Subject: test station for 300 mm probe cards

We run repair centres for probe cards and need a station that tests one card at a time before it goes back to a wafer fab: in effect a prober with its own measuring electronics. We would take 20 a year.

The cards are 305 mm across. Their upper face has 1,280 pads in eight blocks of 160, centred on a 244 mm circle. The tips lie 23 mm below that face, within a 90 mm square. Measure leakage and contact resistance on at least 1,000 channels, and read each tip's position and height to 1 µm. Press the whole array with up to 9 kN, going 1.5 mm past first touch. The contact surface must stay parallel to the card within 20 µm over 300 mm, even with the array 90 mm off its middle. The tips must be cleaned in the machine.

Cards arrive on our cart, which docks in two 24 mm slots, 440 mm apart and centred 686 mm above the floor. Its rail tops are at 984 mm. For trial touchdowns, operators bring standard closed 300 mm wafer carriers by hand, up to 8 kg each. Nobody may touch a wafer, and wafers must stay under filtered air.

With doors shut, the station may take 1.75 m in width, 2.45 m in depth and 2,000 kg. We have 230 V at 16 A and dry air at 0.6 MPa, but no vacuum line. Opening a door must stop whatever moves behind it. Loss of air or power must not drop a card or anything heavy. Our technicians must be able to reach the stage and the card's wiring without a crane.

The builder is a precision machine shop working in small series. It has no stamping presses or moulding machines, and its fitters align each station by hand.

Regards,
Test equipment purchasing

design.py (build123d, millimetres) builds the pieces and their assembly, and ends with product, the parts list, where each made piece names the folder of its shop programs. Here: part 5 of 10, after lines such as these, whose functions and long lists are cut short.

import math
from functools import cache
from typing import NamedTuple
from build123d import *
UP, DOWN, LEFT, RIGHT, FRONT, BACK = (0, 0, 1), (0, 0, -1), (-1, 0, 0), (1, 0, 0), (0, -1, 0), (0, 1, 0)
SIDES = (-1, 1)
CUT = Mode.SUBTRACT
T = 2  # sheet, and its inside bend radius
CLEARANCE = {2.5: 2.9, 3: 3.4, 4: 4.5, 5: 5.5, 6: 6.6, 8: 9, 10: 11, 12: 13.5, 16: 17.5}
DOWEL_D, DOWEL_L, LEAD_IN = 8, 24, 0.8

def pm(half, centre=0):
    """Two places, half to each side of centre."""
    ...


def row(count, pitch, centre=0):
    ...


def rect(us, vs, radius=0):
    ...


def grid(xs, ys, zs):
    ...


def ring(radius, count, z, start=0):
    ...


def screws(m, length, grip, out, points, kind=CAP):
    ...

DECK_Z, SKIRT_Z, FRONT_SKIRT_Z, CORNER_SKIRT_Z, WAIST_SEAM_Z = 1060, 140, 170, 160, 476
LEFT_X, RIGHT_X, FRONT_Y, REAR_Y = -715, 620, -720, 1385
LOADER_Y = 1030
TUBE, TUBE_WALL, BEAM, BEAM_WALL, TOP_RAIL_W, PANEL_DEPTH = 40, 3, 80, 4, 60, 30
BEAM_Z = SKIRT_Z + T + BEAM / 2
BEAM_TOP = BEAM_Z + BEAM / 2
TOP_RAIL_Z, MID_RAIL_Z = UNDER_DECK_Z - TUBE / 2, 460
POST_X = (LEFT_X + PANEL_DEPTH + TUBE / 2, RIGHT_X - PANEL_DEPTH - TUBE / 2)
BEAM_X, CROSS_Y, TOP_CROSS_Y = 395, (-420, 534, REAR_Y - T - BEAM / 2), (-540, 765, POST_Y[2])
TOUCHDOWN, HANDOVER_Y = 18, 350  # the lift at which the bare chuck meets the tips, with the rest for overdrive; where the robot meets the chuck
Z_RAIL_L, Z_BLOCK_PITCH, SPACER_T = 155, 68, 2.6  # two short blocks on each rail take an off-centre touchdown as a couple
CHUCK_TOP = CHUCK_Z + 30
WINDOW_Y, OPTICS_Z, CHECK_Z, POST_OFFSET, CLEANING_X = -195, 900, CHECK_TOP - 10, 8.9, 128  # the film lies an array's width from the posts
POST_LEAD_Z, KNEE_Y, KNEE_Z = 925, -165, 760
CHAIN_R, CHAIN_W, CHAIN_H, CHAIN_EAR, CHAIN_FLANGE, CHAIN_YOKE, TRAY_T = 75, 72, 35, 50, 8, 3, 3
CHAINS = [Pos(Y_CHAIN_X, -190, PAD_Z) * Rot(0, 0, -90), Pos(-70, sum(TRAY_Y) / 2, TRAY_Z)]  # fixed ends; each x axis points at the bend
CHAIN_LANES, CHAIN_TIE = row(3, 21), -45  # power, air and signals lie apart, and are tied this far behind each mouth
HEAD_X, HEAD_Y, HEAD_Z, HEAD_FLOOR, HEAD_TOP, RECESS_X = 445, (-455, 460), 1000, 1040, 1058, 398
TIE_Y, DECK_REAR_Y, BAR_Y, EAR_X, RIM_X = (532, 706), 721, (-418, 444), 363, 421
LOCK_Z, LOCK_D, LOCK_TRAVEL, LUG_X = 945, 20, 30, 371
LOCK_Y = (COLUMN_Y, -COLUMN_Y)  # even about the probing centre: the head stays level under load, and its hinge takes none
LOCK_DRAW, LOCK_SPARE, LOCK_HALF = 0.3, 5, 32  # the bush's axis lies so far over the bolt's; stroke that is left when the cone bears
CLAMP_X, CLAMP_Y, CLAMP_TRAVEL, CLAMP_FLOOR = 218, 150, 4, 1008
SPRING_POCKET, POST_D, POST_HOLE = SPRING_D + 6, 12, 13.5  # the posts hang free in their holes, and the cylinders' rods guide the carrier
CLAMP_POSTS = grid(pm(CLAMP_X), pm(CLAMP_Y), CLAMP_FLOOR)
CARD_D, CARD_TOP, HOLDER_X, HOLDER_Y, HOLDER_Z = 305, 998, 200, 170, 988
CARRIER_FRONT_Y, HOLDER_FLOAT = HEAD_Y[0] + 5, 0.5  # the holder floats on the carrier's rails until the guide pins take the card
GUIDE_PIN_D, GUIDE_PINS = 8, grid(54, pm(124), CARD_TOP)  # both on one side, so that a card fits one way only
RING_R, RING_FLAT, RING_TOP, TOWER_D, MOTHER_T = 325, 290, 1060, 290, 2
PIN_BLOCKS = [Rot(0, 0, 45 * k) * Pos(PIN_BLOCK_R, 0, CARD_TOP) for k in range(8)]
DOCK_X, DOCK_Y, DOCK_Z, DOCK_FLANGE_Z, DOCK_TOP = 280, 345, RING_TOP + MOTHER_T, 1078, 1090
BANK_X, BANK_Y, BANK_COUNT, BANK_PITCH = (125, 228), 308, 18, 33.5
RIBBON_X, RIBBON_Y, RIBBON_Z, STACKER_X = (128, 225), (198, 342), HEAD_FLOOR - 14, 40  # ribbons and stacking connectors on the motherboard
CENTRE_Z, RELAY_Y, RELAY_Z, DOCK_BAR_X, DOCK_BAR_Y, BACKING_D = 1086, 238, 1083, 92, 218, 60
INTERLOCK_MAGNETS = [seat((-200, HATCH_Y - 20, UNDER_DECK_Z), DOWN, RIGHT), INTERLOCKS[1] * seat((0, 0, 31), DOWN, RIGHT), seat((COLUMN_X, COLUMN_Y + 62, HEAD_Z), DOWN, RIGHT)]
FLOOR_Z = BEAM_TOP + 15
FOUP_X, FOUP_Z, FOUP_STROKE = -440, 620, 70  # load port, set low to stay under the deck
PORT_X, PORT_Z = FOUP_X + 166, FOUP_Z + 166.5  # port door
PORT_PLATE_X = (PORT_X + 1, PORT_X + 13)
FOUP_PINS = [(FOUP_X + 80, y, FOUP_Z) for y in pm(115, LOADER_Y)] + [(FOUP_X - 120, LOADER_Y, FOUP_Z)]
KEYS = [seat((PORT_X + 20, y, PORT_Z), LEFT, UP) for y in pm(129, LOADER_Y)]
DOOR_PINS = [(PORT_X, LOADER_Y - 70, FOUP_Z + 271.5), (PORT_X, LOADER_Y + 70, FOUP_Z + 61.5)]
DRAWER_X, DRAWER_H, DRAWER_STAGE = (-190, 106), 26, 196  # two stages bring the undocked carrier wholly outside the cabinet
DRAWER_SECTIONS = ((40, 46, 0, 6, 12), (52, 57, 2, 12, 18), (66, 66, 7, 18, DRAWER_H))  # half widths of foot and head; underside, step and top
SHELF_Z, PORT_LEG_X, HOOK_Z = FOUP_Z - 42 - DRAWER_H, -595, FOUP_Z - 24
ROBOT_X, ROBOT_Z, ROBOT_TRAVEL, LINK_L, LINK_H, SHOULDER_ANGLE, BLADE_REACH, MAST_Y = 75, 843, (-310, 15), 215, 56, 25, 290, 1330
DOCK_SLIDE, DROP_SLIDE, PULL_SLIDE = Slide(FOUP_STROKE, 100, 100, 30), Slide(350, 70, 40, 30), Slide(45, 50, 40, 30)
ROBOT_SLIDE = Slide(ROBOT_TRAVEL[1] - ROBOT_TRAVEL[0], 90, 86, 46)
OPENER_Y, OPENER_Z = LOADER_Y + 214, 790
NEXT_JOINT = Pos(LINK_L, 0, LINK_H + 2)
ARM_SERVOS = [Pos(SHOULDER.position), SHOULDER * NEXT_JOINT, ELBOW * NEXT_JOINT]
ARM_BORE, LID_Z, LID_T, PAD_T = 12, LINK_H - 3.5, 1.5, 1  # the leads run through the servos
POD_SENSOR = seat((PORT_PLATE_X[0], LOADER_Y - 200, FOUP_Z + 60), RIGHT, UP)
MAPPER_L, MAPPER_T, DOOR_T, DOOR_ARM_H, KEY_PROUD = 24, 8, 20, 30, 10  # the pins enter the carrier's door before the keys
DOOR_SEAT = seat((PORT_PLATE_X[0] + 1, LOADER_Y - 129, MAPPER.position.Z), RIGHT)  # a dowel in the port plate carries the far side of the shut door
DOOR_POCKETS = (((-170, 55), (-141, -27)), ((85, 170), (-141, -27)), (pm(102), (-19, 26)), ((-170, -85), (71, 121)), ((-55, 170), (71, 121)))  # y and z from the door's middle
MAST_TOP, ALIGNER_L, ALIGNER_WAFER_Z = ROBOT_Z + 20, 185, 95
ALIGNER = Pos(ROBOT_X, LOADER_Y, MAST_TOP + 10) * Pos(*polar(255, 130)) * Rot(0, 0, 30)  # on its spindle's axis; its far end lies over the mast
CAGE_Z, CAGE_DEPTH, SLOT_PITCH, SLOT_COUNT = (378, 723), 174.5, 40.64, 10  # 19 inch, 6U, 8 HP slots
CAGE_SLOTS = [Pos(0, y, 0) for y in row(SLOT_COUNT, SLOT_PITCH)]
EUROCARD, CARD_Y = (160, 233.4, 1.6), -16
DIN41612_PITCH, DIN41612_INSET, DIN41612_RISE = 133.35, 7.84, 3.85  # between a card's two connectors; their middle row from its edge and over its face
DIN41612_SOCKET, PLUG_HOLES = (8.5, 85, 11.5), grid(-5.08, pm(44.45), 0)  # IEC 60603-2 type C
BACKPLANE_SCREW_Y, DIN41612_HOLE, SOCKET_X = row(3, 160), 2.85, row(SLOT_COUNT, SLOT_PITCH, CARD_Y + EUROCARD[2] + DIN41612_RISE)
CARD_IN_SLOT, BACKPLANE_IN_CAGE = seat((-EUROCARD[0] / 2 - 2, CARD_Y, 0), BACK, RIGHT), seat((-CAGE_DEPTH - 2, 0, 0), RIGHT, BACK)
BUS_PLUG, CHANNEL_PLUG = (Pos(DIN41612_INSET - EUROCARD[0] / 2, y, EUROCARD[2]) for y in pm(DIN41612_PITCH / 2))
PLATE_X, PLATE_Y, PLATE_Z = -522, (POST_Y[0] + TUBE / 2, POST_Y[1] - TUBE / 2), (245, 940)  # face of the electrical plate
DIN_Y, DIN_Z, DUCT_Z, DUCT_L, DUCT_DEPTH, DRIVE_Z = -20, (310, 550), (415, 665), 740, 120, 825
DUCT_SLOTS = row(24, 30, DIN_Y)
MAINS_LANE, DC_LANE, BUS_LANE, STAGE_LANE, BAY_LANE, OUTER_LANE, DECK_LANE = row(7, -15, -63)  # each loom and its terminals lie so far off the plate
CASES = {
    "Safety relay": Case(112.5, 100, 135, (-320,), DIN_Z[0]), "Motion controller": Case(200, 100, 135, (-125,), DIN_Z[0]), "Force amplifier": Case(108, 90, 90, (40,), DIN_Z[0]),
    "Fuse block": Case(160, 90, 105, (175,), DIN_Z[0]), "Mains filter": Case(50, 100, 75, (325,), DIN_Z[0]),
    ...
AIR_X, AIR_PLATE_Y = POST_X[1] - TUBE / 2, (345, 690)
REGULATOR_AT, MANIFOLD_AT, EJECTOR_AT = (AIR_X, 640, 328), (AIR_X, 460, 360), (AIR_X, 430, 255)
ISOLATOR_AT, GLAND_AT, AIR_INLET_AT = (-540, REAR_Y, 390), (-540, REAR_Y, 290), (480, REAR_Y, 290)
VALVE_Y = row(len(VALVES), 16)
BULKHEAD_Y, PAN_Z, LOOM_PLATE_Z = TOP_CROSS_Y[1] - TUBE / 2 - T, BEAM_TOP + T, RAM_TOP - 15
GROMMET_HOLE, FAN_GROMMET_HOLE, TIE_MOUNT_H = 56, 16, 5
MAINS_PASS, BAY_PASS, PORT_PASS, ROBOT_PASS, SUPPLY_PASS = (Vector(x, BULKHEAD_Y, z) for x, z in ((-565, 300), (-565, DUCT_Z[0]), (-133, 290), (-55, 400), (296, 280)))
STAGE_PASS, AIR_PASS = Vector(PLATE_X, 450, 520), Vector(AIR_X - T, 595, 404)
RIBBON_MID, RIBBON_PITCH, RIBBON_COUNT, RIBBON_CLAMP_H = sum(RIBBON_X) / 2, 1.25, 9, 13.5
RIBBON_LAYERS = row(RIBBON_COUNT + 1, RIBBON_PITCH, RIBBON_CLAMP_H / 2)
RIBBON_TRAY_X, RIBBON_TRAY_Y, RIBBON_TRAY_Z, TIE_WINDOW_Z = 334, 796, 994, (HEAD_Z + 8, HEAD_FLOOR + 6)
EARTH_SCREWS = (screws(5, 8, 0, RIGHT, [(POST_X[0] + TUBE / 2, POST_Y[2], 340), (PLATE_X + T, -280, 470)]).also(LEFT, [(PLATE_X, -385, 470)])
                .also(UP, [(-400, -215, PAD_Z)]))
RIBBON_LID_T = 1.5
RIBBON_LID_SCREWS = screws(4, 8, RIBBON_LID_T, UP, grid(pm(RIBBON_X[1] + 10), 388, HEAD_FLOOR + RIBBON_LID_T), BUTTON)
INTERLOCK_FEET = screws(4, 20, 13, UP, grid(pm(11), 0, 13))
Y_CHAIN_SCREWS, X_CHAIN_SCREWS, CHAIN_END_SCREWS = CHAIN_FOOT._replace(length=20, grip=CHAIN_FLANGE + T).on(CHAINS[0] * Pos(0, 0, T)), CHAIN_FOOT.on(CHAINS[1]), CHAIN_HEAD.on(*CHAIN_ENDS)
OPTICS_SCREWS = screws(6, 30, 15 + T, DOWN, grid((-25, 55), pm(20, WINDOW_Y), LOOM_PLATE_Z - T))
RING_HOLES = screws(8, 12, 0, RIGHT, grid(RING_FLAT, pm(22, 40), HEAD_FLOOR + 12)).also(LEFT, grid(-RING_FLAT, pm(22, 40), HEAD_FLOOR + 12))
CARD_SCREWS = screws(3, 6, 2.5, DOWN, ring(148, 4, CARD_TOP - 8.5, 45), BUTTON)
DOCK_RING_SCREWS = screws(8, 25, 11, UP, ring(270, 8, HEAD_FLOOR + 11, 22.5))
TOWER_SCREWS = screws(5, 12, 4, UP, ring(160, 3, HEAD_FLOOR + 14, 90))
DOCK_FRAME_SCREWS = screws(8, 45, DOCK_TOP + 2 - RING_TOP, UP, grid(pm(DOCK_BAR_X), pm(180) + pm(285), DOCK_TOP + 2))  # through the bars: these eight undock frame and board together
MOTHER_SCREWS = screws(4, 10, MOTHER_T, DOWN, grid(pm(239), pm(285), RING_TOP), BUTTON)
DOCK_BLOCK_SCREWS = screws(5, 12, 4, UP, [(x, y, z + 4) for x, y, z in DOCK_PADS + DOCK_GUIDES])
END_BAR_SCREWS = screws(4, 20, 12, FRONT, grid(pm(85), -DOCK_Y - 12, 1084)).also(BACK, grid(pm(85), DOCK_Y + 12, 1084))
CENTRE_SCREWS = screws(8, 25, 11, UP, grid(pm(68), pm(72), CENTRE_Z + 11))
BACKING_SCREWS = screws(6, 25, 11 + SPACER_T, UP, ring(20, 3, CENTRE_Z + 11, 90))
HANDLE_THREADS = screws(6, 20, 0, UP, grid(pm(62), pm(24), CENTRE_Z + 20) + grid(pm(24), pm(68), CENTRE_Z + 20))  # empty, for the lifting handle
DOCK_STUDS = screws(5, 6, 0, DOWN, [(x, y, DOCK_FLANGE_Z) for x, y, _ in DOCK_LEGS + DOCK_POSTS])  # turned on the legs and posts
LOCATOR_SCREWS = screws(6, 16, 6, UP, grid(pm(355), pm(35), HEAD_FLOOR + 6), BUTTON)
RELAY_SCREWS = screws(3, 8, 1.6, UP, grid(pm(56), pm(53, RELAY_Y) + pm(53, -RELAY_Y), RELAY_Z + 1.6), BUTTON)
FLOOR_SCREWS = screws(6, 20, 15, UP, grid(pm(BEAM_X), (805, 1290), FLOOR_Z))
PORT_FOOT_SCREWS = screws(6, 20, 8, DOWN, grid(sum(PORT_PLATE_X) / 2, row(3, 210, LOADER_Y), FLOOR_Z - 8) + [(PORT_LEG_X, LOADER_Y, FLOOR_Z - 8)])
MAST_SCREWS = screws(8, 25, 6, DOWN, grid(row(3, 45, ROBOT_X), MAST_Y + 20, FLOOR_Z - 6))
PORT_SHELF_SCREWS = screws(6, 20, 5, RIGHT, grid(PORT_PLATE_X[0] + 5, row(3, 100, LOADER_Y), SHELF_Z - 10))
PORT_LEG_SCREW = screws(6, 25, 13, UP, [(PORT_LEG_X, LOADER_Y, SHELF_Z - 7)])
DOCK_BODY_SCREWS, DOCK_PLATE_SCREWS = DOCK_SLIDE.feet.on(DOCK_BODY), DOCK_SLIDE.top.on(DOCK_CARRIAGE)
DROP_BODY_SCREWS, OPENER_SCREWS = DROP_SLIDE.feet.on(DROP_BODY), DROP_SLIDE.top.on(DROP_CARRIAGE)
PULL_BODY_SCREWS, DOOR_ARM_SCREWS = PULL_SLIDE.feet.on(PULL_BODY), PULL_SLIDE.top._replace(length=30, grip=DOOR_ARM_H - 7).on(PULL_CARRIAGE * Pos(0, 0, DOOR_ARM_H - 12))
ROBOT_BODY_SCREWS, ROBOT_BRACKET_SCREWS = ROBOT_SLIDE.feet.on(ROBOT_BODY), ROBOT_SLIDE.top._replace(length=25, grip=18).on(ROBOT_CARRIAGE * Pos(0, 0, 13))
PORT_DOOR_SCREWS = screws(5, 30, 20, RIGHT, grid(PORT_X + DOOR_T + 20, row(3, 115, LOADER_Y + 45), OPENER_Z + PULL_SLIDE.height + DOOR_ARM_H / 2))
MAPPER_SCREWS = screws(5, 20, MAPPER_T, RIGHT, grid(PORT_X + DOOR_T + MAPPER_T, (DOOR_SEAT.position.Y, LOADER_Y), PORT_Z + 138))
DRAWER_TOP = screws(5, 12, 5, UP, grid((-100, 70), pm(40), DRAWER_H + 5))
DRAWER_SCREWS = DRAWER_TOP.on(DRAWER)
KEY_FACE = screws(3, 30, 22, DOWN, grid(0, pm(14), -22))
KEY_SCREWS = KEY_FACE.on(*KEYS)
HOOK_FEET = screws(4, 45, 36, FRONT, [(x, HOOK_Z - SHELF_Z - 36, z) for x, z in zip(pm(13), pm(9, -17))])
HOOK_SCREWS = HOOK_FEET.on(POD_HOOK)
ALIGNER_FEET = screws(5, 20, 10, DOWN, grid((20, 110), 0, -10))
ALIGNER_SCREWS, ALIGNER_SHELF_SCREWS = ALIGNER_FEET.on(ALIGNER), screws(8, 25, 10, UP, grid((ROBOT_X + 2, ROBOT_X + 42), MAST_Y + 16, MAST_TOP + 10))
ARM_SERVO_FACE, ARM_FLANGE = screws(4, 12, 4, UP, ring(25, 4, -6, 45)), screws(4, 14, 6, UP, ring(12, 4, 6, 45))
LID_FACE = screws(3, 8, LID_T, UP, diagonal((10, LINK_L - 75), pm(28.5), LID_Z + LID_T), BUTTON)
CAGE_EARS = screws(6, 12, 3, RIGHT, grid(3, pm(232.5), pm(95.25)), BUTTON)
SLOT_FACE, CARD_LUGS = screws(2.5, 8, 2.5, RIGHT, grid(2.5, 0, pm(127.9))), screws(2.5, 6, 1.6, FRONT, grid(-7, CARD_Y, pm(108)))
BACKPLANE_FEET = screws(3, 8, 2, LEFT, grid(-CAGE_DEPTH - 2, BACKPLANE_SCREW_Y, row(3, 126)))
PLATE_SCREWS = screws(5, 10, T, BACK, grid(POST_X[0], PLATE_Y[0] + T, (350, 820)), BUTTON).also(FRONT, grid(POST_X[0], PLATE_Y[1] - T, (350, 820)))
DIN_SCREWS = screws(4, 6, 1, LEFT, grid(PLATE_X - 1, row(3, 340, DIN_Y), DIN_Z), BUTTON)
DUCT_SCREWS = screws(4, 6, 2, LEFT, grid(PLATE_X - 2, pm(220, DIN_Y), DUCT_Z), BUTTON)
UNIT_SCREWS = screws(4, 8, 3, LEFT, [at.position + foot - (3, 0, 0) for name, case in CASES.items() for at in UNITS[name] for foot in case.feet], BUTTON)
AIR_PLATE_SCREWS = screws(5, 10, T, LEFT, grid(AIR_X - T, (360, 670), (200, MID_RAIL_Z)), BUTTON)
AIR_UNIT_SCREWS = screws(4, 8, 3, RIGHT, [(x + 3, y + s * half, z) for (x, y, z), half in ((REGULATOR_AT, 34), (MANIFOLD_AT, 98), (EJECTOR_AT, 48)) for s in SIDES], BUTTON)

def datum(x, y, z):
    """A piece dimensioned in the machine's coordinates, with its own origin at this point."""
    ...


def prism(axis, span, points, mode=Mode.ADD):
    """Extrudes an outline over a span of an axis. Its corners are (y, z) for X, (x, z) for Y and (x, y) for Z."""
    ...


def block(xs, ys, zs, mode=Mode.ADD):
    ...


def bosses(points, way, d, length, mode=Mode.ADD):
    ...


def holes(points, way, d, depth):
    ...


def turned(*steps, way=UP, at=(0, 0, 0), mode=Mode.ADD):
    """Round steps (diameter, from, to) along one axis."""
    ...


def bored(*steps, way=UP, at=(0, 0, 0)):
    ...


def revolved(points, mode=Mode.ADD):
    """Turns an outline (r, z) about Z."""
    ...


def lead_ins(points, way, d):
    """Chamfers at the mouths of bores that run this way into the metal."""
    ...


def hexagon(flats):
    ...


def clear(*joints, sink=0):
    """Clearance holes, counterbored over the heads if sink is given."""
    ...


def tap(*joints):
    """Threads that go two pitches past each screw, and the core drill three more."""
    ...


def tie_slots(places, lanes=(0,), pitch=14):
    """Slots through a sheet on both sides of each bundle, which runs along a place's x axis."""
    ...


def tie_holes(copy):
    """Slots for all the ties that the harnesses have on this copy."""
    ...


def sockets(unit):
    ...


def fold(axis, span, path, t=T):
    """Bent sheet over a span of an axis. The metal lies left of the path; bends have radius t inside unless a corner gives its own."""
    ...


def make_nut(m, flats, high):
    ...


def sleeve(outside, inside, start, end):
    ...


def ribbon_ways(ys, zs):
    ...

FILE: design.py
def make_card_holder():
    half = [(60, CARRIER_FRONT_Y, 12), (60, -HOLDER_Y, 20), (HOLDER_X, -HOLDER_Y, 12), (HOLDER_X, HOLDER_Y, 12)]
    with BuildPart() as p, datum(0, 0, HOLDER_Z):
        prism("Z", (HOLDER_Z, CARD_TOP), half + [(-x, y, r) for x, y, r in half[::-1]])  # it stays 2 under the head plate: only the card bears
        prism("Z", (HOLDER_Z, HEAD_Z), rect(pm(46), pm(16, CARRIER_FRONT_Y + 30), 12), CUT)  # handle
        bored((CARD_D + 0.4, CARD_TOP - 6, HEAD_Z), (CARD_D - 20, HOLDER_Z, HEAD_Z))
        block(pm(8, GUIDE_PINS[1][0]), (0, HOLDER_Y), (CARD_TOP - 6, HEAD_Z), CUT)  # the guide pins pass here
        clear(CARD_SCREWS, sink=2)
    return p.part


def make_probe_card():
    with BuildPart() as p, datum(0, 0, CARD_TOP):
        turned((CARD_D, CARD_TOP - 6, CARD_TOP), (170, CARD_TOP - 14, CARD_TOP))
        prism("Z", (CHUCK_TOP + TOUCHDOWN, CARD_TOP), rect(pm(50), pm(50), 5))  # the sprung tips
        holes(GUIDE_PINS, DOWN, GUIDE_PIN_D, 6)
        tap(CARD_SCREWS)
    return p.part


# ---------------------------------------------------------------- dock and motherboard

def pin_block(play=0):
    high, mode = RING_TOP - CARD_TOP, CUT if play else Mode.ADD
    for low, radius in ((0, 11 + play), (high - 6, 14 + play)):
        prism("Z", (low, high), rect(pm(radius), pm(23 + radius), radius), mode)


def make_pin_tower():
    with BuildPart() as p, datum(0, 0, CARD_TOP):
        turned((TOWER_D, CARD_TOP, RING_TOP), (340, HEAD_FLOOR, HEAD_FLOOR + 10))
        bored((200, CARD_TOP, RING_TOP))
        with Locations(PIN_BLOCKS):
            pin_block(play=0.05)
        tap(TOWER_SCREWS._replace(length=16))
        holes(GUIDE_PINS, UP, GUIDE_PIN_D, RING_TOP - CARD_TOP)
    return p.part


@cache
def make_guide_pin():
    """Registers the probe card under the tower, and the motherboard on it."""
    free, tight, top = GUIDE_PIN_D / 2 - 0.02, GUIDE_PIN_D / 2 + 0.02, DOCK_Z - CARD_TOP - 0.2
    with BuildPart() as p:
        revolved([(0, -3), (3, -3), (free, -1), (tight, 3), (tight, 16), (free, 17), (free, top - 0.5), (3.5, top), (0, top)])
    return p.part


@cache
def make_spring_pin_block():
    with BuildPart() as p:
        pin_block()
    return p.part


def make_dock_ring():
    with BuildPart() as p, datum(0, 0, HEAD_FLOOR):
        turned((2 * RING_R, HEAD_FLOOR, RING_TOP))
        block(pm(RING_FLAT), pm(RING_R + 1), (HEAD_FLOOR, RING_TOP), Mode.INTERSECT)
        bored((TOWER_D + 0.1, HEAD_FLOOR, RING_TOP), (341, HEAD_FLOOR, HEAD_FLOOR + 10))
        ribbon_ways(RIBBON_Y, (HEAD_FLOOR, RING_TOP))
        holes(CLAMP_POSTS, UP, SPRING_POCKET, RING_TOP - CLAMP_FLOOR)  # clamp springs
        clear(DOCK_RING_SCREWS, TOWER_SCREWS, sink=9)
        tap(DOCK_FRAME_SCREWS, RING_HOLES)
    return p.part


@cache
def make_dock_locator():
    half = [(RING_FLAT, 95, 0), (RING_FLAT + 14, 95, 4), (RING_FLAT + 30, 60, 20), (385, 60, 5)]
    with BuildPart() as p, datum(RING_FLAT, 0, HEAD_FLOOR):
        prism("Z", (HEAD_FLOOR, HEAD_FLOOR + 6), half + [(x, -y, r) for x, y, r in half[::-1]])
        clear(LOCATOR_SCREWS)
    return p.part


def make_motherboard():
    with BuildPart() as p, datum(0, 0, RING_TOP):
        prism("Z", (RING_TOP, DOCK_Z), rect(pm(250), pm(335), 4))
        bored((64, RING_TOP, DOCK_Z))
        holes(GUIDE_PINS, UP, GUIDE_PIN_D, DOCK_Z - CARD_TOP)
        clear(DOCK_FRAME_SCREWS, MOTHER_SCREWS)
    return p.part


@cache
def make_channel_connector():
    with BuildPart() as p:
        block(pm(48), pm(13), (0, 13))
        block(pm(38), pm(8), (13, 21))
        block(pm(35), pm(3), (12, 21), CUT)
        bosses(grid(pm(43), 0, 13), UP, 6, 10)
    return p.part


def make_dock_frame():
    with BuildPart() as p, datum(0, 0, DOCK_Z):
        prism("Z", (DOCK_FLANGE_Z, DOCK_TOP), rect(pm(DOCK_X), pm(DOCK_Y), 4))
        for xs in ((-250, -BANK_X[1]), pm(BANK_X[0]), (BANK_X[1], 250)):
            block(xs, pm(BANK_Y), (DOCK_Z, DOCK_FLANGE_Z))
        for s in SIDES:
            prism("Z", (DOCK_Z, DOCK_TOP), rect(sorted(s * x for x in BANK_X), pm(BANK_Y), 5), CUT)
            prism("Z", (RELAY_Z, DOCK_TOP), rect(pm(67), pm(66, s * RELAY_Y), 5), CUT)
            prism("Z", (DOCK_Z, RELAY_Z), rect(pm(50), pm(56, s * RELAY_Y), 5), CUT)  # the relays hang in here
            for x in pm(187):
                prism("Z", (DOCK_TOP - 4, DOCK_TOP), rect(pm(22, x), pm(4, s * 327), 4), CUT)
        prism("Z", (CENTRE_Z, DOCK_TOP), rect(pm(92), pm(99), 8), CUT)
        bored((64, DOCK_Z, DOCK_TOP))
        clear(DOCK_FRAME_SCREWS)
        tap(MOTHER_SCREWS, DOCK_BLOCK_SCREWS, END_BAR_SCREWS, CENTRE_SCREWS, RELAY_SCREWS)
        tap(DOCK_STUDS)
    return p.part


def dock_stud():
    turned((DOCK_STUDS.m - 1.2, 0, 1.5), (DOCK_STUDS.m, 1.5, DOCK_STUDS.length))


@cache
def make_dock_leg():
    low = HEAD_FLOOR - DOCK_FLANGE_Z
    with BuildPart() as p:
        turned((24, low, low + 12), (16, low, 0), (22, -8, 0))
        dock_stud()
    return p.part


@cache
def make_dock_post():
    with BuildPart() as p:
        turned((16, RING_TOP - DOCK_FLANGE_Z, 0))
        dock_stud()
    return p.part


@cache
def make_dock_bar():
    with BuildPart() as p, datum(DOCK_BAR_X, DOCK_BAR_Y, DOCK_TOP):
        prism("Z", (DOCK_TOP, DOCK_TOP + 10), rect(pm(22, DOCK_BAR_X), pm(82, DOCK_BAR_Y), 4))
        clear(DOCK_FRAME_SCREWS, sink=8)
    return p.part


@cache
def make_dock_end_bar():
    with BuildPart() as p, datum(0, DOCK_Y, DOCK_TOP):
        block(pm(100), (DOCK_Y, DOCK_Y + 20), (DOCK_TOP - 26, DOCK_TOP))
        block(pm(92), (DOCK_Y, DOCK_Y + 16), (DOCK_TOP - 40, DOCK_TOP))
        clear(END_BAR_SCREWS, sink=8)
    return p.part


@cache
def make_dock_pad():
    with BuildPart() as p:
        prism("Z", (0, 10), rect(pm(22), pm(16), 3))
        clear(screws(5, 12, 4, UP, [(0, 0, 4)]), sink=6)
    return p.part


@cache
def make_dock_guide():
    with BuildPart() as p:
        prism("Z", (0, 22), rect(pm(15), pm(14), 3))
        clear(screws(5, 12, 4, UP, [(0, 0, 4)]), sink=18)
    return p.part


def make_centre_block():
    quarter = [(91, 80), (73, 98)]
    half = quarter + [(-x, y) for x, y in quarter[::-1]]
    with BuildPart() as p, datum(0, 0, CENTRE_Z):
        prism("Z", (CENTRE_Z, CENTRE_Z + 20), half + [(-x, -y) for x, y in half])
        clear(CENTRE_SCREWS, BACKING_SCREWS, sink=9)
        tap(HANDLE_THREADS)
    return p.part


def make_backing_post():
    with BuildPart() as p, datum(0, 0, CARD_TOP):
        turned((BACKING_D, CARD_TOP, CENTRE_Z - SPACER_T))
        tap(BACKING_SCREWS)
    return p.part


def make_backing_shim():
    """Ground for each motherboard, once that is docked, until the post's foot lies in the tower's face."""
    with BuildPart() as p, datum(0, 0, CENTRE_Z):
        turned((BACKING_D, CENTRE_Z - SPACER_T, CENTRE_Z))
        clear(BACKING_SCREWS)
    return p.part


@cache
def make_relay_board():
    with BuildPart() as p, datum(0, RELAY_Y, RELAY_Z):
        prism("Z", (RELAY_Z, RELAY_Z + 1.6), rect(pm(64), pm(62, RELAY_Y), 4))
        clear(RELAY_SCREWS)
    return p.part


# ---------------------------------------------------------------- load port and wafer robot

def slide_rods(size):
    return grid(-size.half, pm(size.width / 2 - 10), 11)


def slide_body(size):
    block(pm(size.half), pm(size.width / 2), (0, size.height - 3))
    block(pm(size.half - 16), pm(size.width / 2), (4, size.height), CUT)
    bosses(slide_rods(size), RIGHT, 8, 2 * size.half)
    clear(size.feet, sink=size.height)


def slide_carriage(size):
    block(pm(size.carriage / 2), pm(size.width / 2), (5, size.height))
    holes(slide_rods(size), RIGHT, 8.05, 2 * size.half)
    tap(size.top)


def make_loader_floor():
    with BuildPart() as p, datum(0, LOADER_Y, BEAM_TOP):
        prism("Z", (BEAM_TOP, FLOOR_Z), rect((-620, BEAM_X + 30), (790, 1375), 8))
        for x in row(20, 26, ROBOT_X):  # the clean air leaves here
            prism("Z", (BEAM_TOP, FLOOR_Z), rect(pm(5.5, x), pm(200, LOADER_Y + 30), 5.5), CUT)
        clear(FLOOR_SCREWS)
        clear(PORT_FOOT_SCREWS, MAST_SCREWS, sink=9)
        for x, y, _ in grid(pm(13, GLAND_AT[0]), MAINS_TIE_Y, 0):  # ties of the mains cable
            prism("Z", (BEAM_TOP, FLOOR_Z), rect(pm(5.5, x), pm(15, y), 5.5), CUT)
    return p.part


def make_port_plate():
    with BuildPart() as p, datum(PORT_PLATE_X[0], LOADER_Y, FLOOR_Z):
        block(PORT_PLATE_X, pm(235, LOADER_Y), (FLOOR_Z, 1000))
        prism("X", PORT_PLATE_X, rect(pm(185, LOADER_Y), pm(156, PORT_Z), 12), CUT)
        clear(PORT_SHELF_SCREWS, sink=7)
        tap(PORT_FOOT_SCREWS, DROP_BODY_SCREWS)
        holes([POD_SENSOR.position], RIGHT, 12, 12)  # M12 x 1
        holes([DOOR_SEAT.position - (1, 0, 0)], RIGHT, DOWEL_D, 12)
    return p.part


def barrel_sensor(unit, wall, length):
    turned((12, 0, length))
    prism("Z", (wall, wall + 3), hexagon(17))
    sockets(unit)


def make_pod_sensor():
    with BuildPart() as p:
        barrel_sensor("Pod sensor", 12, 45)
    return p.part


def make_mapping_sensor():
    with BuildPart() as p:
        barrel_sensor("Mapping sensor", 5 + MAPPER_T, MAPPER_L)
    return p.part


def make_hook_actuator():
    with BuildPart() as p:
        block(pm(18), (-18, HOOK_Z - SHELF_Z), (-34, 0))
        bored((8.05, -20, 0))
        clear(HOOK_FEET, sink=DRAWER_H)
        sockets("Hook actuator")
    return p.part


def make_pod_hook():
    with BuildPart() as p:
        turned((8, -20, 1))
        prism("Z", (1, 9), [(-7, 7, 6), (36, 7, 3), (36, -18, 1), (33, -18), (31.5, -14), (31.5, -7), (-7, -7, 6)])
    return p.part


def make_port_shelf():
    with BuildPart() as p, datum(FOUP_X, LOADER_Y, SHELF_Z):
        block((FOUP_X - 175, PORT_PLATE_X[0]), pm(130, LOADER_Y), (SHELF_Z - 20, SHELF_Z))
        clear(PORT_LEG_SCREW, sink=7)
        tap(PORT_SHELF_SCREWS, DOCK_BODY_SCREWS, HOOK_SCREWS)
    return p.part


def make_port_leg():
    with BuildPart() as p, datum(PORT_LEG_X, LOADER_Y, FLOOR_Z):
        turned((30, FLOOR_Z, SHELF_Z - 20), at=(PORT_LEG_X, LOADER_Y, 0))
        tap(PORT_FOOT_SCREWS, PORT_LEG_SCREW)
    return p.part


def make_dock_slide():
    with BuildPart() as p:
        slide_body(DOCK_SLIDE)
        sockets("Dock slide")
    return p.part


def make_dock_slide_table():
    with BuildPart() as p:
        slide_carriage(DOCK_SLIDE)
    return p.part


def drawer_member(k):
    """Each member runs on the head of the one below, whose lug stops it at both ends of a groove."""
    def section(foot, head, low, step, top, play=0):
        half = [(foot + play, low), *[(foot + play, step - play), (head + play, step - play)] * (head > foot), (head + play, top + play)]
        return half + [(-y, z) for y, z in half[::-1]]

    lug, top = (DRAWER_X[0] + 6, DRAWER_X[0] + 16), DRAWER_SECTIONS[k][-1]
    prism("X", DRAWER_X, section(*DRAWER_SECTIONS[k]))
    if top < DRAWER_H:
        block(lug, pm(5), (top, top + 3))
    if k:
        prism("X", DRAWER_X, section(*DRAWER_SECTIONS[k - 1], 0.03), CUT)
        block((lug[0], lug[1] + DRAWER_STAGE), pm(5.5), (0, DRAWER_SECTIONS[k - 1][-1] + 3.5), CUT)
    clear(DOCK_SLIDE.top.on(Pos(0, 0, -DOCK_SLIDE.height)), sink=DRAWER_H)


def make_drawer_base():
    with BuildPart() as p:
        drawer_member(0)
    return p.part


def make_drawer_middle():
    with BuildPart() as p:
        drawer_member(1)
    return p.part


def make_drawer_table():
    with BuildPart() as p:
        drawer_member(2)
        tap(DRAWER_TOP)
    return p.part


def make_carrier_plate():
    with BuildPart() as p, datum(FOUP_X, LOADER_Y, FOUP_Z):
        prism("Z", (FOUP_Z - 12, FOUP_Z), rect((FOUP_X + DRAWER_X[0], FOUP_X + 110), pm(140, LOADER_Y), 20))
        for y in pm(98, LOADER_Y):  # finger slots
            prism("Z", (FOUP_Z - 12, FOUP_Z), rect(pm(13, FOUP_X + DRAWER_X[0] + 25), pm(28, y), 12), CUT)
        holes(FOUP_PINS, DOWN, 8, 12)
        clear(DRAWER_SCREWS, sink=7)
    return p.part


@cache
def make_kinematic_pin():
    with BuildPart() as p:  # load port pin, 12 x 13
        revolved([(0, -10), (3.5, -10), (4.02, -9), (4.02, 0), (6, 0), (6, 13, 5.9), (0, 13)])
    return p.part


def make_drop_slide():
    with BuildPart() as p:
        slide_body(DROP_SLIDE)
        sockets("Drop slide")
    return p.part


def make_drop_slide_table():
    with BuildPart() as p:
        slide_carriage(DROP_SLIDE)
    return p.part


def make_opener_bracket():
    x = PORT_PLATE_X[1] + DROP_SLIDE.height
    with BuildPart() as p, datum(PORT_PLATE_X[1], OPENER_Y, OPENER_Z):
        prism("Y", pm(20, OPENER_Y), [(x, OPENER_Z - 76), (x + 11, OPENER_Z - 76), (x + 11, OPENER_Z - 12, 8.5), (x + 130, OPENER_Z - 12), (x + 130, OPENER_Z), (x, OPENER_Z)])
        clear(OPENER_SCREWS, sink=6)
        tap(PULL_BODY_SCREWS)
    return p.part


def make_pull_slide():
    with BuildPart() as p:
        slide_body(PULL_SLIDE)
        sockets("Pull slide")
    return p.part


def make_pull_slide_table():
    with BuildPart() as p:
        slide_carriage(PULL_SLIDE)
    return p.part


def make_door_arm():
    x, z = PORT_X + DOOR_T, OPENER_Z + PULL_SLIDE.height
    with BuildPart() as p, datum(PORT_X, OPENER_Y, OPENER_Z):
        prism("Z", (z, z + DOOR_ARM_H), [(x, LOADER_Y - 85), (x + 20, LOADER_Y - 85), (x + 20, OPENER_Y - 20, 12), (x + 90, OPENER_Y - 20, 4), (x + 90, OPENER_Y + 20, 4), (x, OPENER_Y + 20, 10)])
        clear(DOOR_ARM_SCREWS, sink=7)
        clear(PORT_DOOR_SCREWS)
    return p.part


def make_port_door():
    with BuildPart() as p, datum(PORT_X, LOADER_Y, PORT_Z):  # port door, 365 x 307
        prism("X", (PORT_X, PORT_X + DOOR_T), rect(pm(182.5, LOADER_Y), pm(153.5, PORT_Z), 10))
        holes([at.position for at in KEYS], LEFT, 15, 20)
        holes(DOOR_PINS, RIGHT, 6, 20)
        for ys, zs in DOOR_POCKETS:
            prism("X", (PORT_X + 4, PORT_X + DOOR_T), rect([LOADER_Y + y for y in ys], [PORT_Z + z for z in zs], 10), CUT)
        tap(PORT_DOOR_SCREWS, KEY_SCREWS, MAPPER_SCREWS)
    return p.part


def make_mapper_bracket():
    x, (_, y, z) = PORT_X + DOOR_T, DOOR_SEAT.position
    with BuildPart() as p, datum(x, LOADER_Y, z):
        prism("X", (x, x + MAPPER_T), rect((y - 16, LOADER_Y + 16), (z - 44, z + 14), 5))
        holes([(x, y, z)], RIGHT, DOWEL_D + 0.2, MAPPER_T)
        lead_ins([(x, y, z)], RIGHT, DOWEL_D + 0.2)
        holes([(x, LOADER_Y, z)], RIGHT, 12, MAPPER_T)  # M12 x 1
        clear(MAPPER_SCREWS)
    return p.part


@cache
def make_door_pin():
    with BuildPart() as p:
        revolved([(0, -10), (2.5, -10), (3.01, -9), (3.01, 0), (4.5, 0), (4.5, 11, 3), (0, 11)])
    return p.part


@cache
def make_key_actuator():
    with BuildPart() as p:
        turned((36, -22, 0))
        bored((5.05, -15, 0))
        clear(KEY_FACE)
        block((-6, 4), pm(9), (-32, -22))  # port block
        sockets("Key actuator")
    return p.part


@cache
def make_latch_key():
    tip = DOOR_T + KEY_PROUD
    with BuildPart() as p:
        turned((5, -15, tip - 4))
        block(pm(6.5), pm(2), (tip - 4, tip))
        chamfer(p.edges().group_by(Axis.Z)[-1], LEAD_IN)
    return p.part


def make_robot_mast():
    with BuildPart() as p, datum(ROBOT_X, MAST_Y, FLOOR_Z):
        block(pm(60, ROBOT_X), (MAST_Y, MAST_Y + 40), (FLOOR_Z, MAST_TOP))
        tap(MAST_SCREWS, ROBOT_BODY_SCREWS, ALIGNER_SHELF_SCREWS)
    return p.part


def make_aligner_shelf():
    near, tip, far, root = (tuple((ALIGNER * Pos(x, y, 0)).position)[:2] for x, y in ((ALIGNER_L, -30), (0, -30), (0, 30), (110, 30)))
    right, rear = ROBOT_X + 56, MAST_Y + 40
    with BuildPart() as p, datum(ROBOT_X, MAST_Y, MAST_TOP):
        prism("Z", (MAST_TOP, MAST_TOP + 10), [(*corner, 8) for corner in (far, tip, near, (right, MAST_Y), (right, rear), (ROBOT_X - 50, rear), root)])
        clear(ALIGNER_SCREWS, ALIGNER_SHELF_SCREWS)
    return p.part


def make_aligner():
    """Spins a wafer under its edge sensor to find the centre and the notch."""
    over = ALIGNER_WAFER_Z + 17
    with BuildPart() as p:
        prism("Z", (0, 70), rect((-35, ALIGNER_L), pm(30), 6))
        prism("Y", pm(20), [(160, 70), (ALIGNER_L, 70), (ALIGNER_L, over + 12, 4), (135, over + 12, 4), (135, over), (160, over)])
        bored((16.05, 40, 70))
        tap(ALIGNER_FEET)
        sockets("Aligner")
    return p.part


def make_aligner_spindle():
    with BuildPart() as p:
        turned((16, 40, ALIGNER_WAFER_Z - 7), (60, ALIGNER_WAFER_Z - 7, ALIGNER_WAFER_Z - 1))
        bosses(ring(24, 3, ALIGNER_WAFER_Z), DOWN, 8, 1)  # friction pads
    return p.part


def make_robot_lift():
    with BuildPart() as p:
        slide_body(ROBOT_SLIDE)
        prism("X", (-ROBOT_SLIDE.half - 120, -ROBOT_SLIDE.half), rect(pm(30), (1, 61), 5))
        sockets("Robot lift")
    return p.part


def make_robot_lift_table():
    with BuildPart() as p:
        slide_carriage(ROBOT_SLIDE)
    return p.part


def servo_seat(at):
    """The pocket in which an arm servo hangs, with its flange 2 over the top face."""
    with Locations(at):
        bored((60, -62, -10), (38, -10, 0))
        clear(ARM_SERVO_FACE, sink=6)


def make_robot_bracket():
    back = MAST_Y - ROBOT_SLIDE.height
    with BuildPart() as p, datum(ROBOT_X, LOADER_Y, ROBOT_Z):
        prism("X", pm(38, ROBOT_X), [(LOADER_Y - 38, ROBOT_Z), (LOADER_Y - 38, ROBOT_Z - 30), (back - 18, ROBOT_Z - 30, 12), (back - 18, ROBOT_Z - 110), (back, ROBOT_Z - 110), (back, ROBOT_Z)])
        servo_seat(ARM_SERVOS[0])
        clear(ROBOT_BRACKET_SCREWS)
    return p.part


@cache
def make_arm_servo():
    with BuildPart() as p:
        turned((58, -55, -10))
        bored((36.1, -20, -10), (ARM_BORE, -55, -20))
        tap(ARM_SERVO_FACE)
        bored((44, -55, -36))  # room for the lead to the next servo
        sockets("Arm servo")
    return p.part


@cache
def make_arm_servo_flange():
    with BuildPart() as p:
        sleeve(36, ARM_BORE, -20, 0)
        tap(ARM_FLANGE)
    return p.part


def link_room(half):
    return rect((-half, LINK_L - 63 + half), pm(half), half)


@cache
def make_robot_link():
    with BuildPart() as p:
        prism("Z", (0, LINK_H), rect((-36, LINK_L + 36), pm(36), 36))
        prism("Z", (6, LINK_H), link_room(24), CUT)
        prism("Z", (LID_Z, LINK_H), link_room(33.3), CUT)
        servo_seat(NEXT_JOINT)
        prism("Z", (0, 20), rect((LINK_L - 58, LINK_L), pm(9), 9), CUT)  # leads
        bored((ARM_BORE, 0, 6))
        clear(ARM_FLANGE)
        tap(LID_FACE)
    return p.part


@cache
def make_link_lid():
    with BuildPart() as p:
        prism("Z", (LID_Z, LID_Z + LID_T), link_room(33))
        clear(LID_FACE)
    return p.part


def make_blade():
    half = [(-28, 28, 20), (130, 28, 60), (200, 65, 40), (BLADE_REACH + 100, 65, 8), (BLADE_REACH + 100, 40, 8), (BLADE_REACH - 60, 40, 30)]
    with BuildPart() as p:
        prism("Z", (0, 3), half + [(x, -y, r) for x, y, r in half[::-1]])
        clear(ARM_FLANGE)
    return p.part


@cache
def make_wafer_pad():
    with BuildPart() as p:
        turned((8, 0, PAD_T))
    return p.part


def make_blade_washer():
    with BuildPart() as p:
        turned((44, 3, 6))
        clear(ARM_FLANGE)
    return p.part


# ---------------------------------------------------------------- switch matrix

@cache
def make_card_cage():
    with BuildPart() as p:
        block((-CAGE_DEPTH, 0), pm(210), pm(133))
        block((-CAGE_DEPTH, 0), pm(206), pm(114.5), CUT)
        for s in SIDES:
            block((0, 3), (s * 206, s * 241.3), pm(133))
        with Locations(CAGE_SLOTS):
            block((-163, 0), (-16.2, -14.2), pm(116.9), CUT)  # card guides
            block((20 - CAGE_DEPTH, -20), (-10, 19), pm(133), CUT)
        block((4 - CAGE_DEPTH, 9 - CAGE_DEPTH), pm(206), pm(10))  # middle rail
        bosses(grid(-CAGE_DEPTH, BACKPLANE_SCREW_Y, 0), RIGHT, 7, 4)
        clear(CAGE_EARS)
        tap(SLOT_FACE.on(*CAGE_SLOTS), BACKPLANE_FEET)
    return p.part


@cache
def make_backplane():
    with BuildPart() as p:
        block(pm(208), pm(131), (0, 2))
        clear(BACKPLANE_FEET.on(BACKPLANE_IN_CAGE.inverse()))
        with Locations(grid(SOCKET_X, pm(DIN41612_PITCH / 2), 0)):
            holes(grid(-0.3, pm(45), 0), UP, DIN41612_HOLE, 2)
    return p.part


def plug_in_card(*plugs):
    length, height, thick = EUROCARD
    block(pm(length / 2), pm(height / 2), (0, thick))
    clear(CARD_LUGS.on(CARD_IN_SLOT.inverse()))
    with Locations(*plugs):
        holes(PLUG_HOLES, DOWN, DIN41612_HOLE, thick)


def make_meter_card():
    with BuildPart() as p:
        plug_in_card(BUS_PLUG)
    return p.part


@cache
def make_switch_card():
    with BuildPart() as p:
        plug_in_card(BUS_PLUG, CHANNEL_PLUG)
    return p.part


@cache
def make_card_plug():
    wide, long, _ = DIN41612_SOCKET
    shroud = -DIN41612_INSET - 7.4, -DIN41612_INSET
    with BuildPart() as p:
        block(shroud, pm(43.75), pm(5.5, DIN41612_RISE))
        block((shroud[1], -3.8), pm(43.75), (0, DIN41612_RISE + 5.5))
        block((shroud[1], -2.6), pm(47), (0, 2.5))
        block((-3.8, 2.9), pm(39.7), (0, 6.7))  # contact tails
        block(shroud, pm(long / 2 + 0.1), pm(wide / 2 + 0.1, DIN41612_RISE), CUT)
        holes(PLUG_HOLES, UP, DIN41612_HOLE, 10)
    return p.part


@cache
def make_card_panel():
    with BuildPart() as p:
        block((0, 2.5), pm(20.15), pm(131))
        prism("Y", pm(4, 8), [(2.5, -105), (16, -105, 5), (16, 105, 5), (2.5, 105)])
        for z in pm(108):
            block((-12, 0), (-14.4, -5), pm(5, z))
        clear(SLOT_FACE)
        tap(CARD_LUGS)
    return p.part

# ---------------------------------------------------------------- electrics and air

def make_electrical_plate():
    with BuildPart() as p, datum(PLATE_X, PLATE_Y[0], PLATE_Z[0]):
        fold("Z", PLATE_Z, [(POST_X[0] - 14, PLATE_Y[0]), (PLATE_X + T, PLATE_Y[0]), (PLATE_X + T, PLATE_Y[1]), (POST_X[0] - 14, PLATE_Y[1])])
        block(pm(TUBE / 2 + 6, POST_X[0]), PLATE_Y, pm(TUBE / 2 + 6, MID_RAIL_Z), CUT)
        prism("Y", (PLATE_Y[0], PLATE_Y[0] + T), rect(pm(18, PLATE_X + OUTER_LANE), pm(18, DUCT_Z[0]), 10), CUT)
        prism("Y", (PLATE_Y[1] - T, PLATE_Y[1]), rect(pm(32, BAY_PASS.X), (MAINS_PASS.Z - 30, BAY_PASS.Z + 30), 10), CUT)
        holes([STAGE_PASS], RIGHT, GROMMET_HOLE, T)
        for y in LOCK_Y:  # the left lock cylinders are unscrewed and drawn out through these notches
            block((PLATE_X - 100, PLATE_X + T), pm(LOCK_HALF + 12, y), (LOCK_Z - LOCK_HALF - 10, PLATE_Z[1]), CUT)
        tie_holes("Electrical plate-1")
        clear(PLATE_SCREWS)
        tap(DIN_SCREWS, DUCT_SCREWS, UNIT_SCREWS, EARTH_SCREWS)
    return p.part


@cache
def make_din_rail():
    half = [(0, 13.5), (-6.5, 13.5), (-6.5, 17.5), (-7.5, 17.5), (-7.5, 12.5), (-1, 12.5)]
    with BuildPart() as p:
        prism("Y", pm(DUCT_L / 2), half + [(x, -z) for x, z in half[::-1]])
        clear(DIN_SCREWS.on(Pos(-PLATE_X, -DIN_Y, -DIN_Z[0])))
    return p.part


@cache
def make_wire_duct():
    with BuildPart() as p:
        block((-DUCT_DEPTH, 0), pm(DUCT_L / 2), pm(20))
        block((-DUCT_DEPTH, -2), pm(DUCT_L / 2), pm(18), CUT)
        with Locations(grid(3 - DUCT_DEPTH, 0, pm(20))):  # the lid snaps in here
            block((0, 2.5), pm(DUCT_L / 2), pm(0.6), CUT)
        with Locations([(0, y - DIN_Y, 0) for y in DUCT_SLOTS]):
            block((-DUCT_DEPTH, -10), pm(11), pm(20), CUT)
        clear(DUCT_SCREWS.on(Pos(-PLATE_X, -DIN_Y, -DUCT_Z[0])))
    return p.part


def din_unit(unit):
    """A case that snaps on a top hat rail, with a step for its terminals above and below."""
    width, height, depth, *_ = CASES[unit]
    block((-depth + 18, -4.5), pm(width / 2), pm(height / 2))
    block((-depth, -4.5), pm(width / 2), pm(height / 2 - 16))
    half = [(-4.5, 18), (-6, 17), (-6.5, 17), (-6.5, 17.55), (-7.5, 17.55)]
    prism("Y", pm(width / 2), half + [(x, -z) for x, z in half[::-1]], CUT)
    sockets(unit)


def make_mains_filter():
    with BuildPart() as p:
        din_unit("Mains filter")
    return p.part


@cache
def make_circuit_breaker():
    with BuildPart() as p:
        din_unit("Circuit breaker")
    return p.part


@cache
def make_contactor():
    with BuildPart() as p:
        din_unit("Contactor")
    return p.part


def make_safety_relay():
    with BuildPart() as p:
        din_unit("Safety relay")
    return p.part


@cache
def make_power_supply():
    with BuildPart() as p:
        din_unit("Power supply")
    return p.part


def make_motion_controller():
    with BuildPart() as p:
        din_unit("Motion controller")
    return p.part


def make_force_amplifier():
    with BuildPart() as p:
        din_unit("Force amplifier")
    return p.part


def make_fuse_block():
    with BuildPart() as p:
        din_unit("Fuse block")
    return p.part


def make_terminal_strip():
    with BuildPart() as p:
        din_unit("Terminal strip")
    return p.part


def plate_unit(unit):
    """A case on a back flange that is screwed to the electrical plate."""
    width, height, depth, *_ = CASES[unit]
    block((-depth, 0), pm(width / 2), pm(height / 2))
    block((-3, 0), pm(width / 2), pm(height / 2 + 15))
    holes(CASES[unit].feet, LEFT, CLEARANCE[4], 3)
    sockets(unit)


@cache
def make_servo_drive():
    with BuildPart() as p:
        plate_unit("Servo drive")
    return p.part


def make_small_axis_drive():
    with BuildPart() as p:
        plate_unit("Small axis drive")
    return p.part


def make_jack_drive():
    with BuildPart() as p:
        plate_unit("Jack drive")
    return p.part


def make_motor_fuse_block():
    with BuildPart() as p:
        din_unit("Motor fuse block")
    return p.part


def make_computer():
    with BuildPart() as p:
        plate_unit("Computer")
    return p.part


def make_air_plate():
    with BuildPart() as p, datum(*MANIFOLD_AT):
        prism("X", (AIR_X - T, AIR_X), rect(AIR_PLATE_Y, (BEAM_Z + 6, MID_RAIL_Z + 14), 3))
        prism("X", (AIR_X - T, AIR_X), rect(pm(BEAM / 2 + 15, CROSS_Y[1]), (SKIRT_Z, BEAM_TOP + 8), 3), CUT)
        clear(AIR_PLATE_SCREWS)
        tap(AIR_UNIT_SCREWS)
        holes([AIR_PASS], RIGHT, GROMMET_HOLE, T)
        tie_holes("Air plate-1")
    return p.part


def air_unit(half, height, depth):
    block((0, depth), pm(half - 9), pm(height / 2))
    block((0, 3), pm(half + 7), pm(12))
    holes(grid(0, pm(half), 0), RIGHT, CLEARANCE[4], 3)


def make_air_regulator():
    with BuildPart() as p:
        air_unit(34, 50, 50)
        turned((40, -95, -25), (32, 25, 70), at=(26, 0, 0))
        sockets("Air regulator")
    return p.part


def make_valve_manifold():
    with BuildPart() as p:
        air_unit(98, 70, 22)
        with Locations(grid(0, VALVE_Y, 0)):
            block((22, 48), pm(7.5), pm(35))
        sockets("Valve manifold")
    return p.part


def make_vacuum_ejector():
    with BuildPart() as p:
        air_unit(48, 30, 40)
        sockets("Vacuum ejector")
    return p.part


def make_mains_isolator():
    with BuildPart() as p:
        prism("Z", (0, 6), rect(pm(32), pm(32), 5))
        turned((22, -14, 0))
        bored((8.1, -14, 6))
        prism("Z", (3, 6), [(-2, -2), (20, -2), (20, 20), (-2, 20)], CUT)  # the handle's dog turns a quarter in here
    return p.part


def make_isolator_handle():
    with BuildPart() as p:
        turned((8, -14, 6), (50, 6, 16))
        block((0, 16), pm(2), (3.2, 6))
        prism("Z", (16, 32), rect(pm(25), pm(6), 4))
    return p.part


def make_isolator_block():
    with BuildPart() as p:
        prism("Z", (0, 55), rect(pm(24), pm(24), 4))
        bored((22, 0, 14))
        sockets("Isolator block")
    return p.part


def make_mains_gland():
    with BuildPart() as p:
        prism("Z", (0, 6), hexagon(24))
        turned((20, -10, 0), (23, 6, 26))
        bored((11, -10, 26))
    return p.part


def make_gland_nut():
    return make_nut(20, 26, 5)


def make_air_inlet():
    with BuildPart() as p:
        prism("Z", (0, 12), hexagon(19))
        turned((16, -20, 0))
        bored((8, -20, 12))
    return p.part


def make_inlet_nut():
    return make_nut(16, 21, 5)


@cache
def make_interlock_switch():
    with BuildPart() as p:
        prism("Z", (0, 13), rect(pm(18), pm(13), 2))
        clear(INTERLOCK_FEET)
        sockets("Interlock switch")
    return p.part


@cache
def make_interlock_magnet():
    with BuildPart() as p:
        prism("Z", (0, 13), rect(pm(18), pm(13), 2))
    return p.part


def make_magnet_bracket():
    """Holds the loader door's magnet 5 under its switch."""
    x, y, z = INTERLOCK_MAGNETS[1].position
    with BuildPart() as p, datum(x, y, z):
        fold("Y", pm(20, y), [(x + 15, z), (LEFT_X + T, z), (LEFT_X + T, z - 30)])
    return p.part


# ---------------------------------------------------------------- what holds the cables

def make_chain_anchor():
    with BuildPart() as p:
        half = [(20, CHAIN_W / 2 + 1, 1), (20, CHAIN_EAR + 2, 3), (CHAIN_TIE - 12, CHAIN_EAR + 2, 5)]
        prism("Z", (CHAIN_FLANGE, CHAIN_FLANGE + T), [(-2, CHAIN_W / 2 + 1, 1), *half, *[(x, -y, r) for x, y, r in half[::-1]], (-2, -CHAIN_W / 2 - 1, 1)])
        clear(Y_CHAIN_SCREWS.on(CHAINS[0].inverse()))
        tie_slots([Pos(CHAIN_TIE, 0, CHAIN_FLANGE)], CHAIN_LANES, CHAIN_LANES[-1])
    return p.part


def make_loom_plate():
    with BuildPart() as p, datum(0, WINDOW_Y, LOOM_PLATE_Z):
        prism("Z", (LOOM_PLATE_Z - T, LOOM_PLATE_Z), rect((-132, 145), (-280, KNEE_Y - 1), 8))
        clear(OPTICS_SCREWS)
        tie_holes("Loom plate-1")
    return p.part


def make_ribbon_tray():
    with BuildPart() as p, datum(RIBBON_TRAY_X, RIBBON_TRAY_Y, RIBBON_TRAY_Z):
        fold("Y", (BULKHEAD_Y + T, RIBBON_TRAY_Y + 48), [(RIBBON_TRAY_X, 420), (RIBBON_TRAY_X, RIBBON_TRAY_Z), (-RIBBON_X[1], RIBBON_TRAY_Z)])
    return p.part


def make_ribbon_lid():
    with BuildPart() as p, datum(0, DOCK_Y, HEAD_FLOOR):
        prism("Z", (HEAD_FLOOR, HEAD_FLOOR + RIBBON_LID_T), rect(pm(RIBBON_X[1] + 20), (DOCK_Y + 3, BAR_Y[1] - 18), 3))
        clear(RIBBON_LID_SCREWS)
    return p.part


@cache
def make_ribbon_clamp():
    with BuildPart() as p:
        prism("X", pm(10), rect(pm(46), (0, RIBBON_CLAMP_H), 1))
        with Locations(grid(0, 0, RIBBON_LAYERS)):
            block(pm(10), pm(41.5), pm(0.5), CUT)
    return p.part


@cache
def make_tie_mount():
    with BuildPart() as p:
        prism("Z", (0, 1.5), rect(pm(6), pm(6), 2))
        prism("Y", pm(3), rect(pm(5), (0, TIE_MOUNT_H), 1))
        block(pm(3), pm(3), (1.5, TIE_MOUNT_H - 1.4), CUT)
    return p.part


def grommet(hole, bore, lip):
    rim = hole / 2 + lip
    revolved([(bore / 2, -2, 1), (rim, -2, 1), (rim, 0), (hole / 2, 0), (hole / 2, T), (rim, T), (rim, T + 2, 1), (bore / 2, T + 2, 1)])


@cache
def make_grommet():
    with BuildPart() as p:
        grommet(GROMMET_HOLE, 50, 2.5)
    return p.part


@cache
def make_fan_grommet():
    with BuildPart() as p:
        grommet(FAN_GROMMET_HOLE, 4.5, 1.2)
    return p.part


@cache
def make_duct_lid():
    half = [(0, 20), (3, 20), (3, 19.5), (4, 19.5), (6, 21.5), (-1.5, 21.5)]
    with BuildPart() as p:
        prism("Y", pm(DUCT_L / 2), [(x - DUCT_DEPTH, z) for x, z in half + [(x, -z) for x, z in half[::-1]]])
    return p.part


# ---------------------------------------------------------------- words of the product

S235, S355, C45, DC01, SS304, IRON = "mild steel S235", "structural steel S355", "steel C45", "steel DC01", "stainless steel 304", "cast iron GJL-300"
AL, AL_SHEET, SS303, CASE_STEEL = "aluminium 6061-T6", "aluminium 5052-H32", "stainless steel 303", "case-hardening steel 16MnCr5"
WHITE, DARK, FRAME_GREY, DECK_BLUE, CAST_GREY = "#f4f4f6 paint", "#414247 paint", "#55585c paint", "#9fd8dc paint", "#8b9096 paint"
THROUGH_HATCH, THROUGH_SIDE = (("Y", -600), ("Z", 900), ("X", 0), ("Y", -900)), (("Z", 900), ("Y", -290), ("X", 900))
COPIES = {
    "Cross beam": 3, "Stage beam": 2, "Bay beam": 2, "Foot beam": 2, "Side sill": 2, "Sill tie": 2, "Front post": 4, "Side post": 4, "Rear post": 2, "Bay cross rail": 2,
    "Hatch tie": 2, "Mid rail": 2, "Cart pad": 2, "Rack bar": 2, "Mount pad": 4, "Foot block": 6, "Foot plate": 6, "Foot stud": 6, "Foot nut": 6, "Cleat": 8,
    "Side panel": 2, "Vent panel": 2, "Hinge base": 2, "Hinge leaf": 2, "Latch case": 3, "Latch bolt": 3, "Hood foot": 2, "Hood block": 2, "Fan": 2, "HEPA filter": 2,
    "Filter clamp": 4, "Cart base": 2, "Cart cheek": 4, "Cart plunger": 2, "Monitor arm": 2, "Monitor": 2, "Top stud": 7, "Top nut": 7, "Bay top stud": 4,
    "Bay top nut": 4, "Panel stud": 6, "Hinge stud": 8, "Hinge nut": 8, "Door stud": 8, "Door nut": 8, "Pocket stud": 2, "Pocket nut": 2, "Filter stud": 4,
    "Filter nut": 4, "Side panel screw": 6, "Vent panel screw": 6, "Bay panel screw": 4, "Front panel screw": 3, "Cleat screw": 8, "Wing screw": 4,
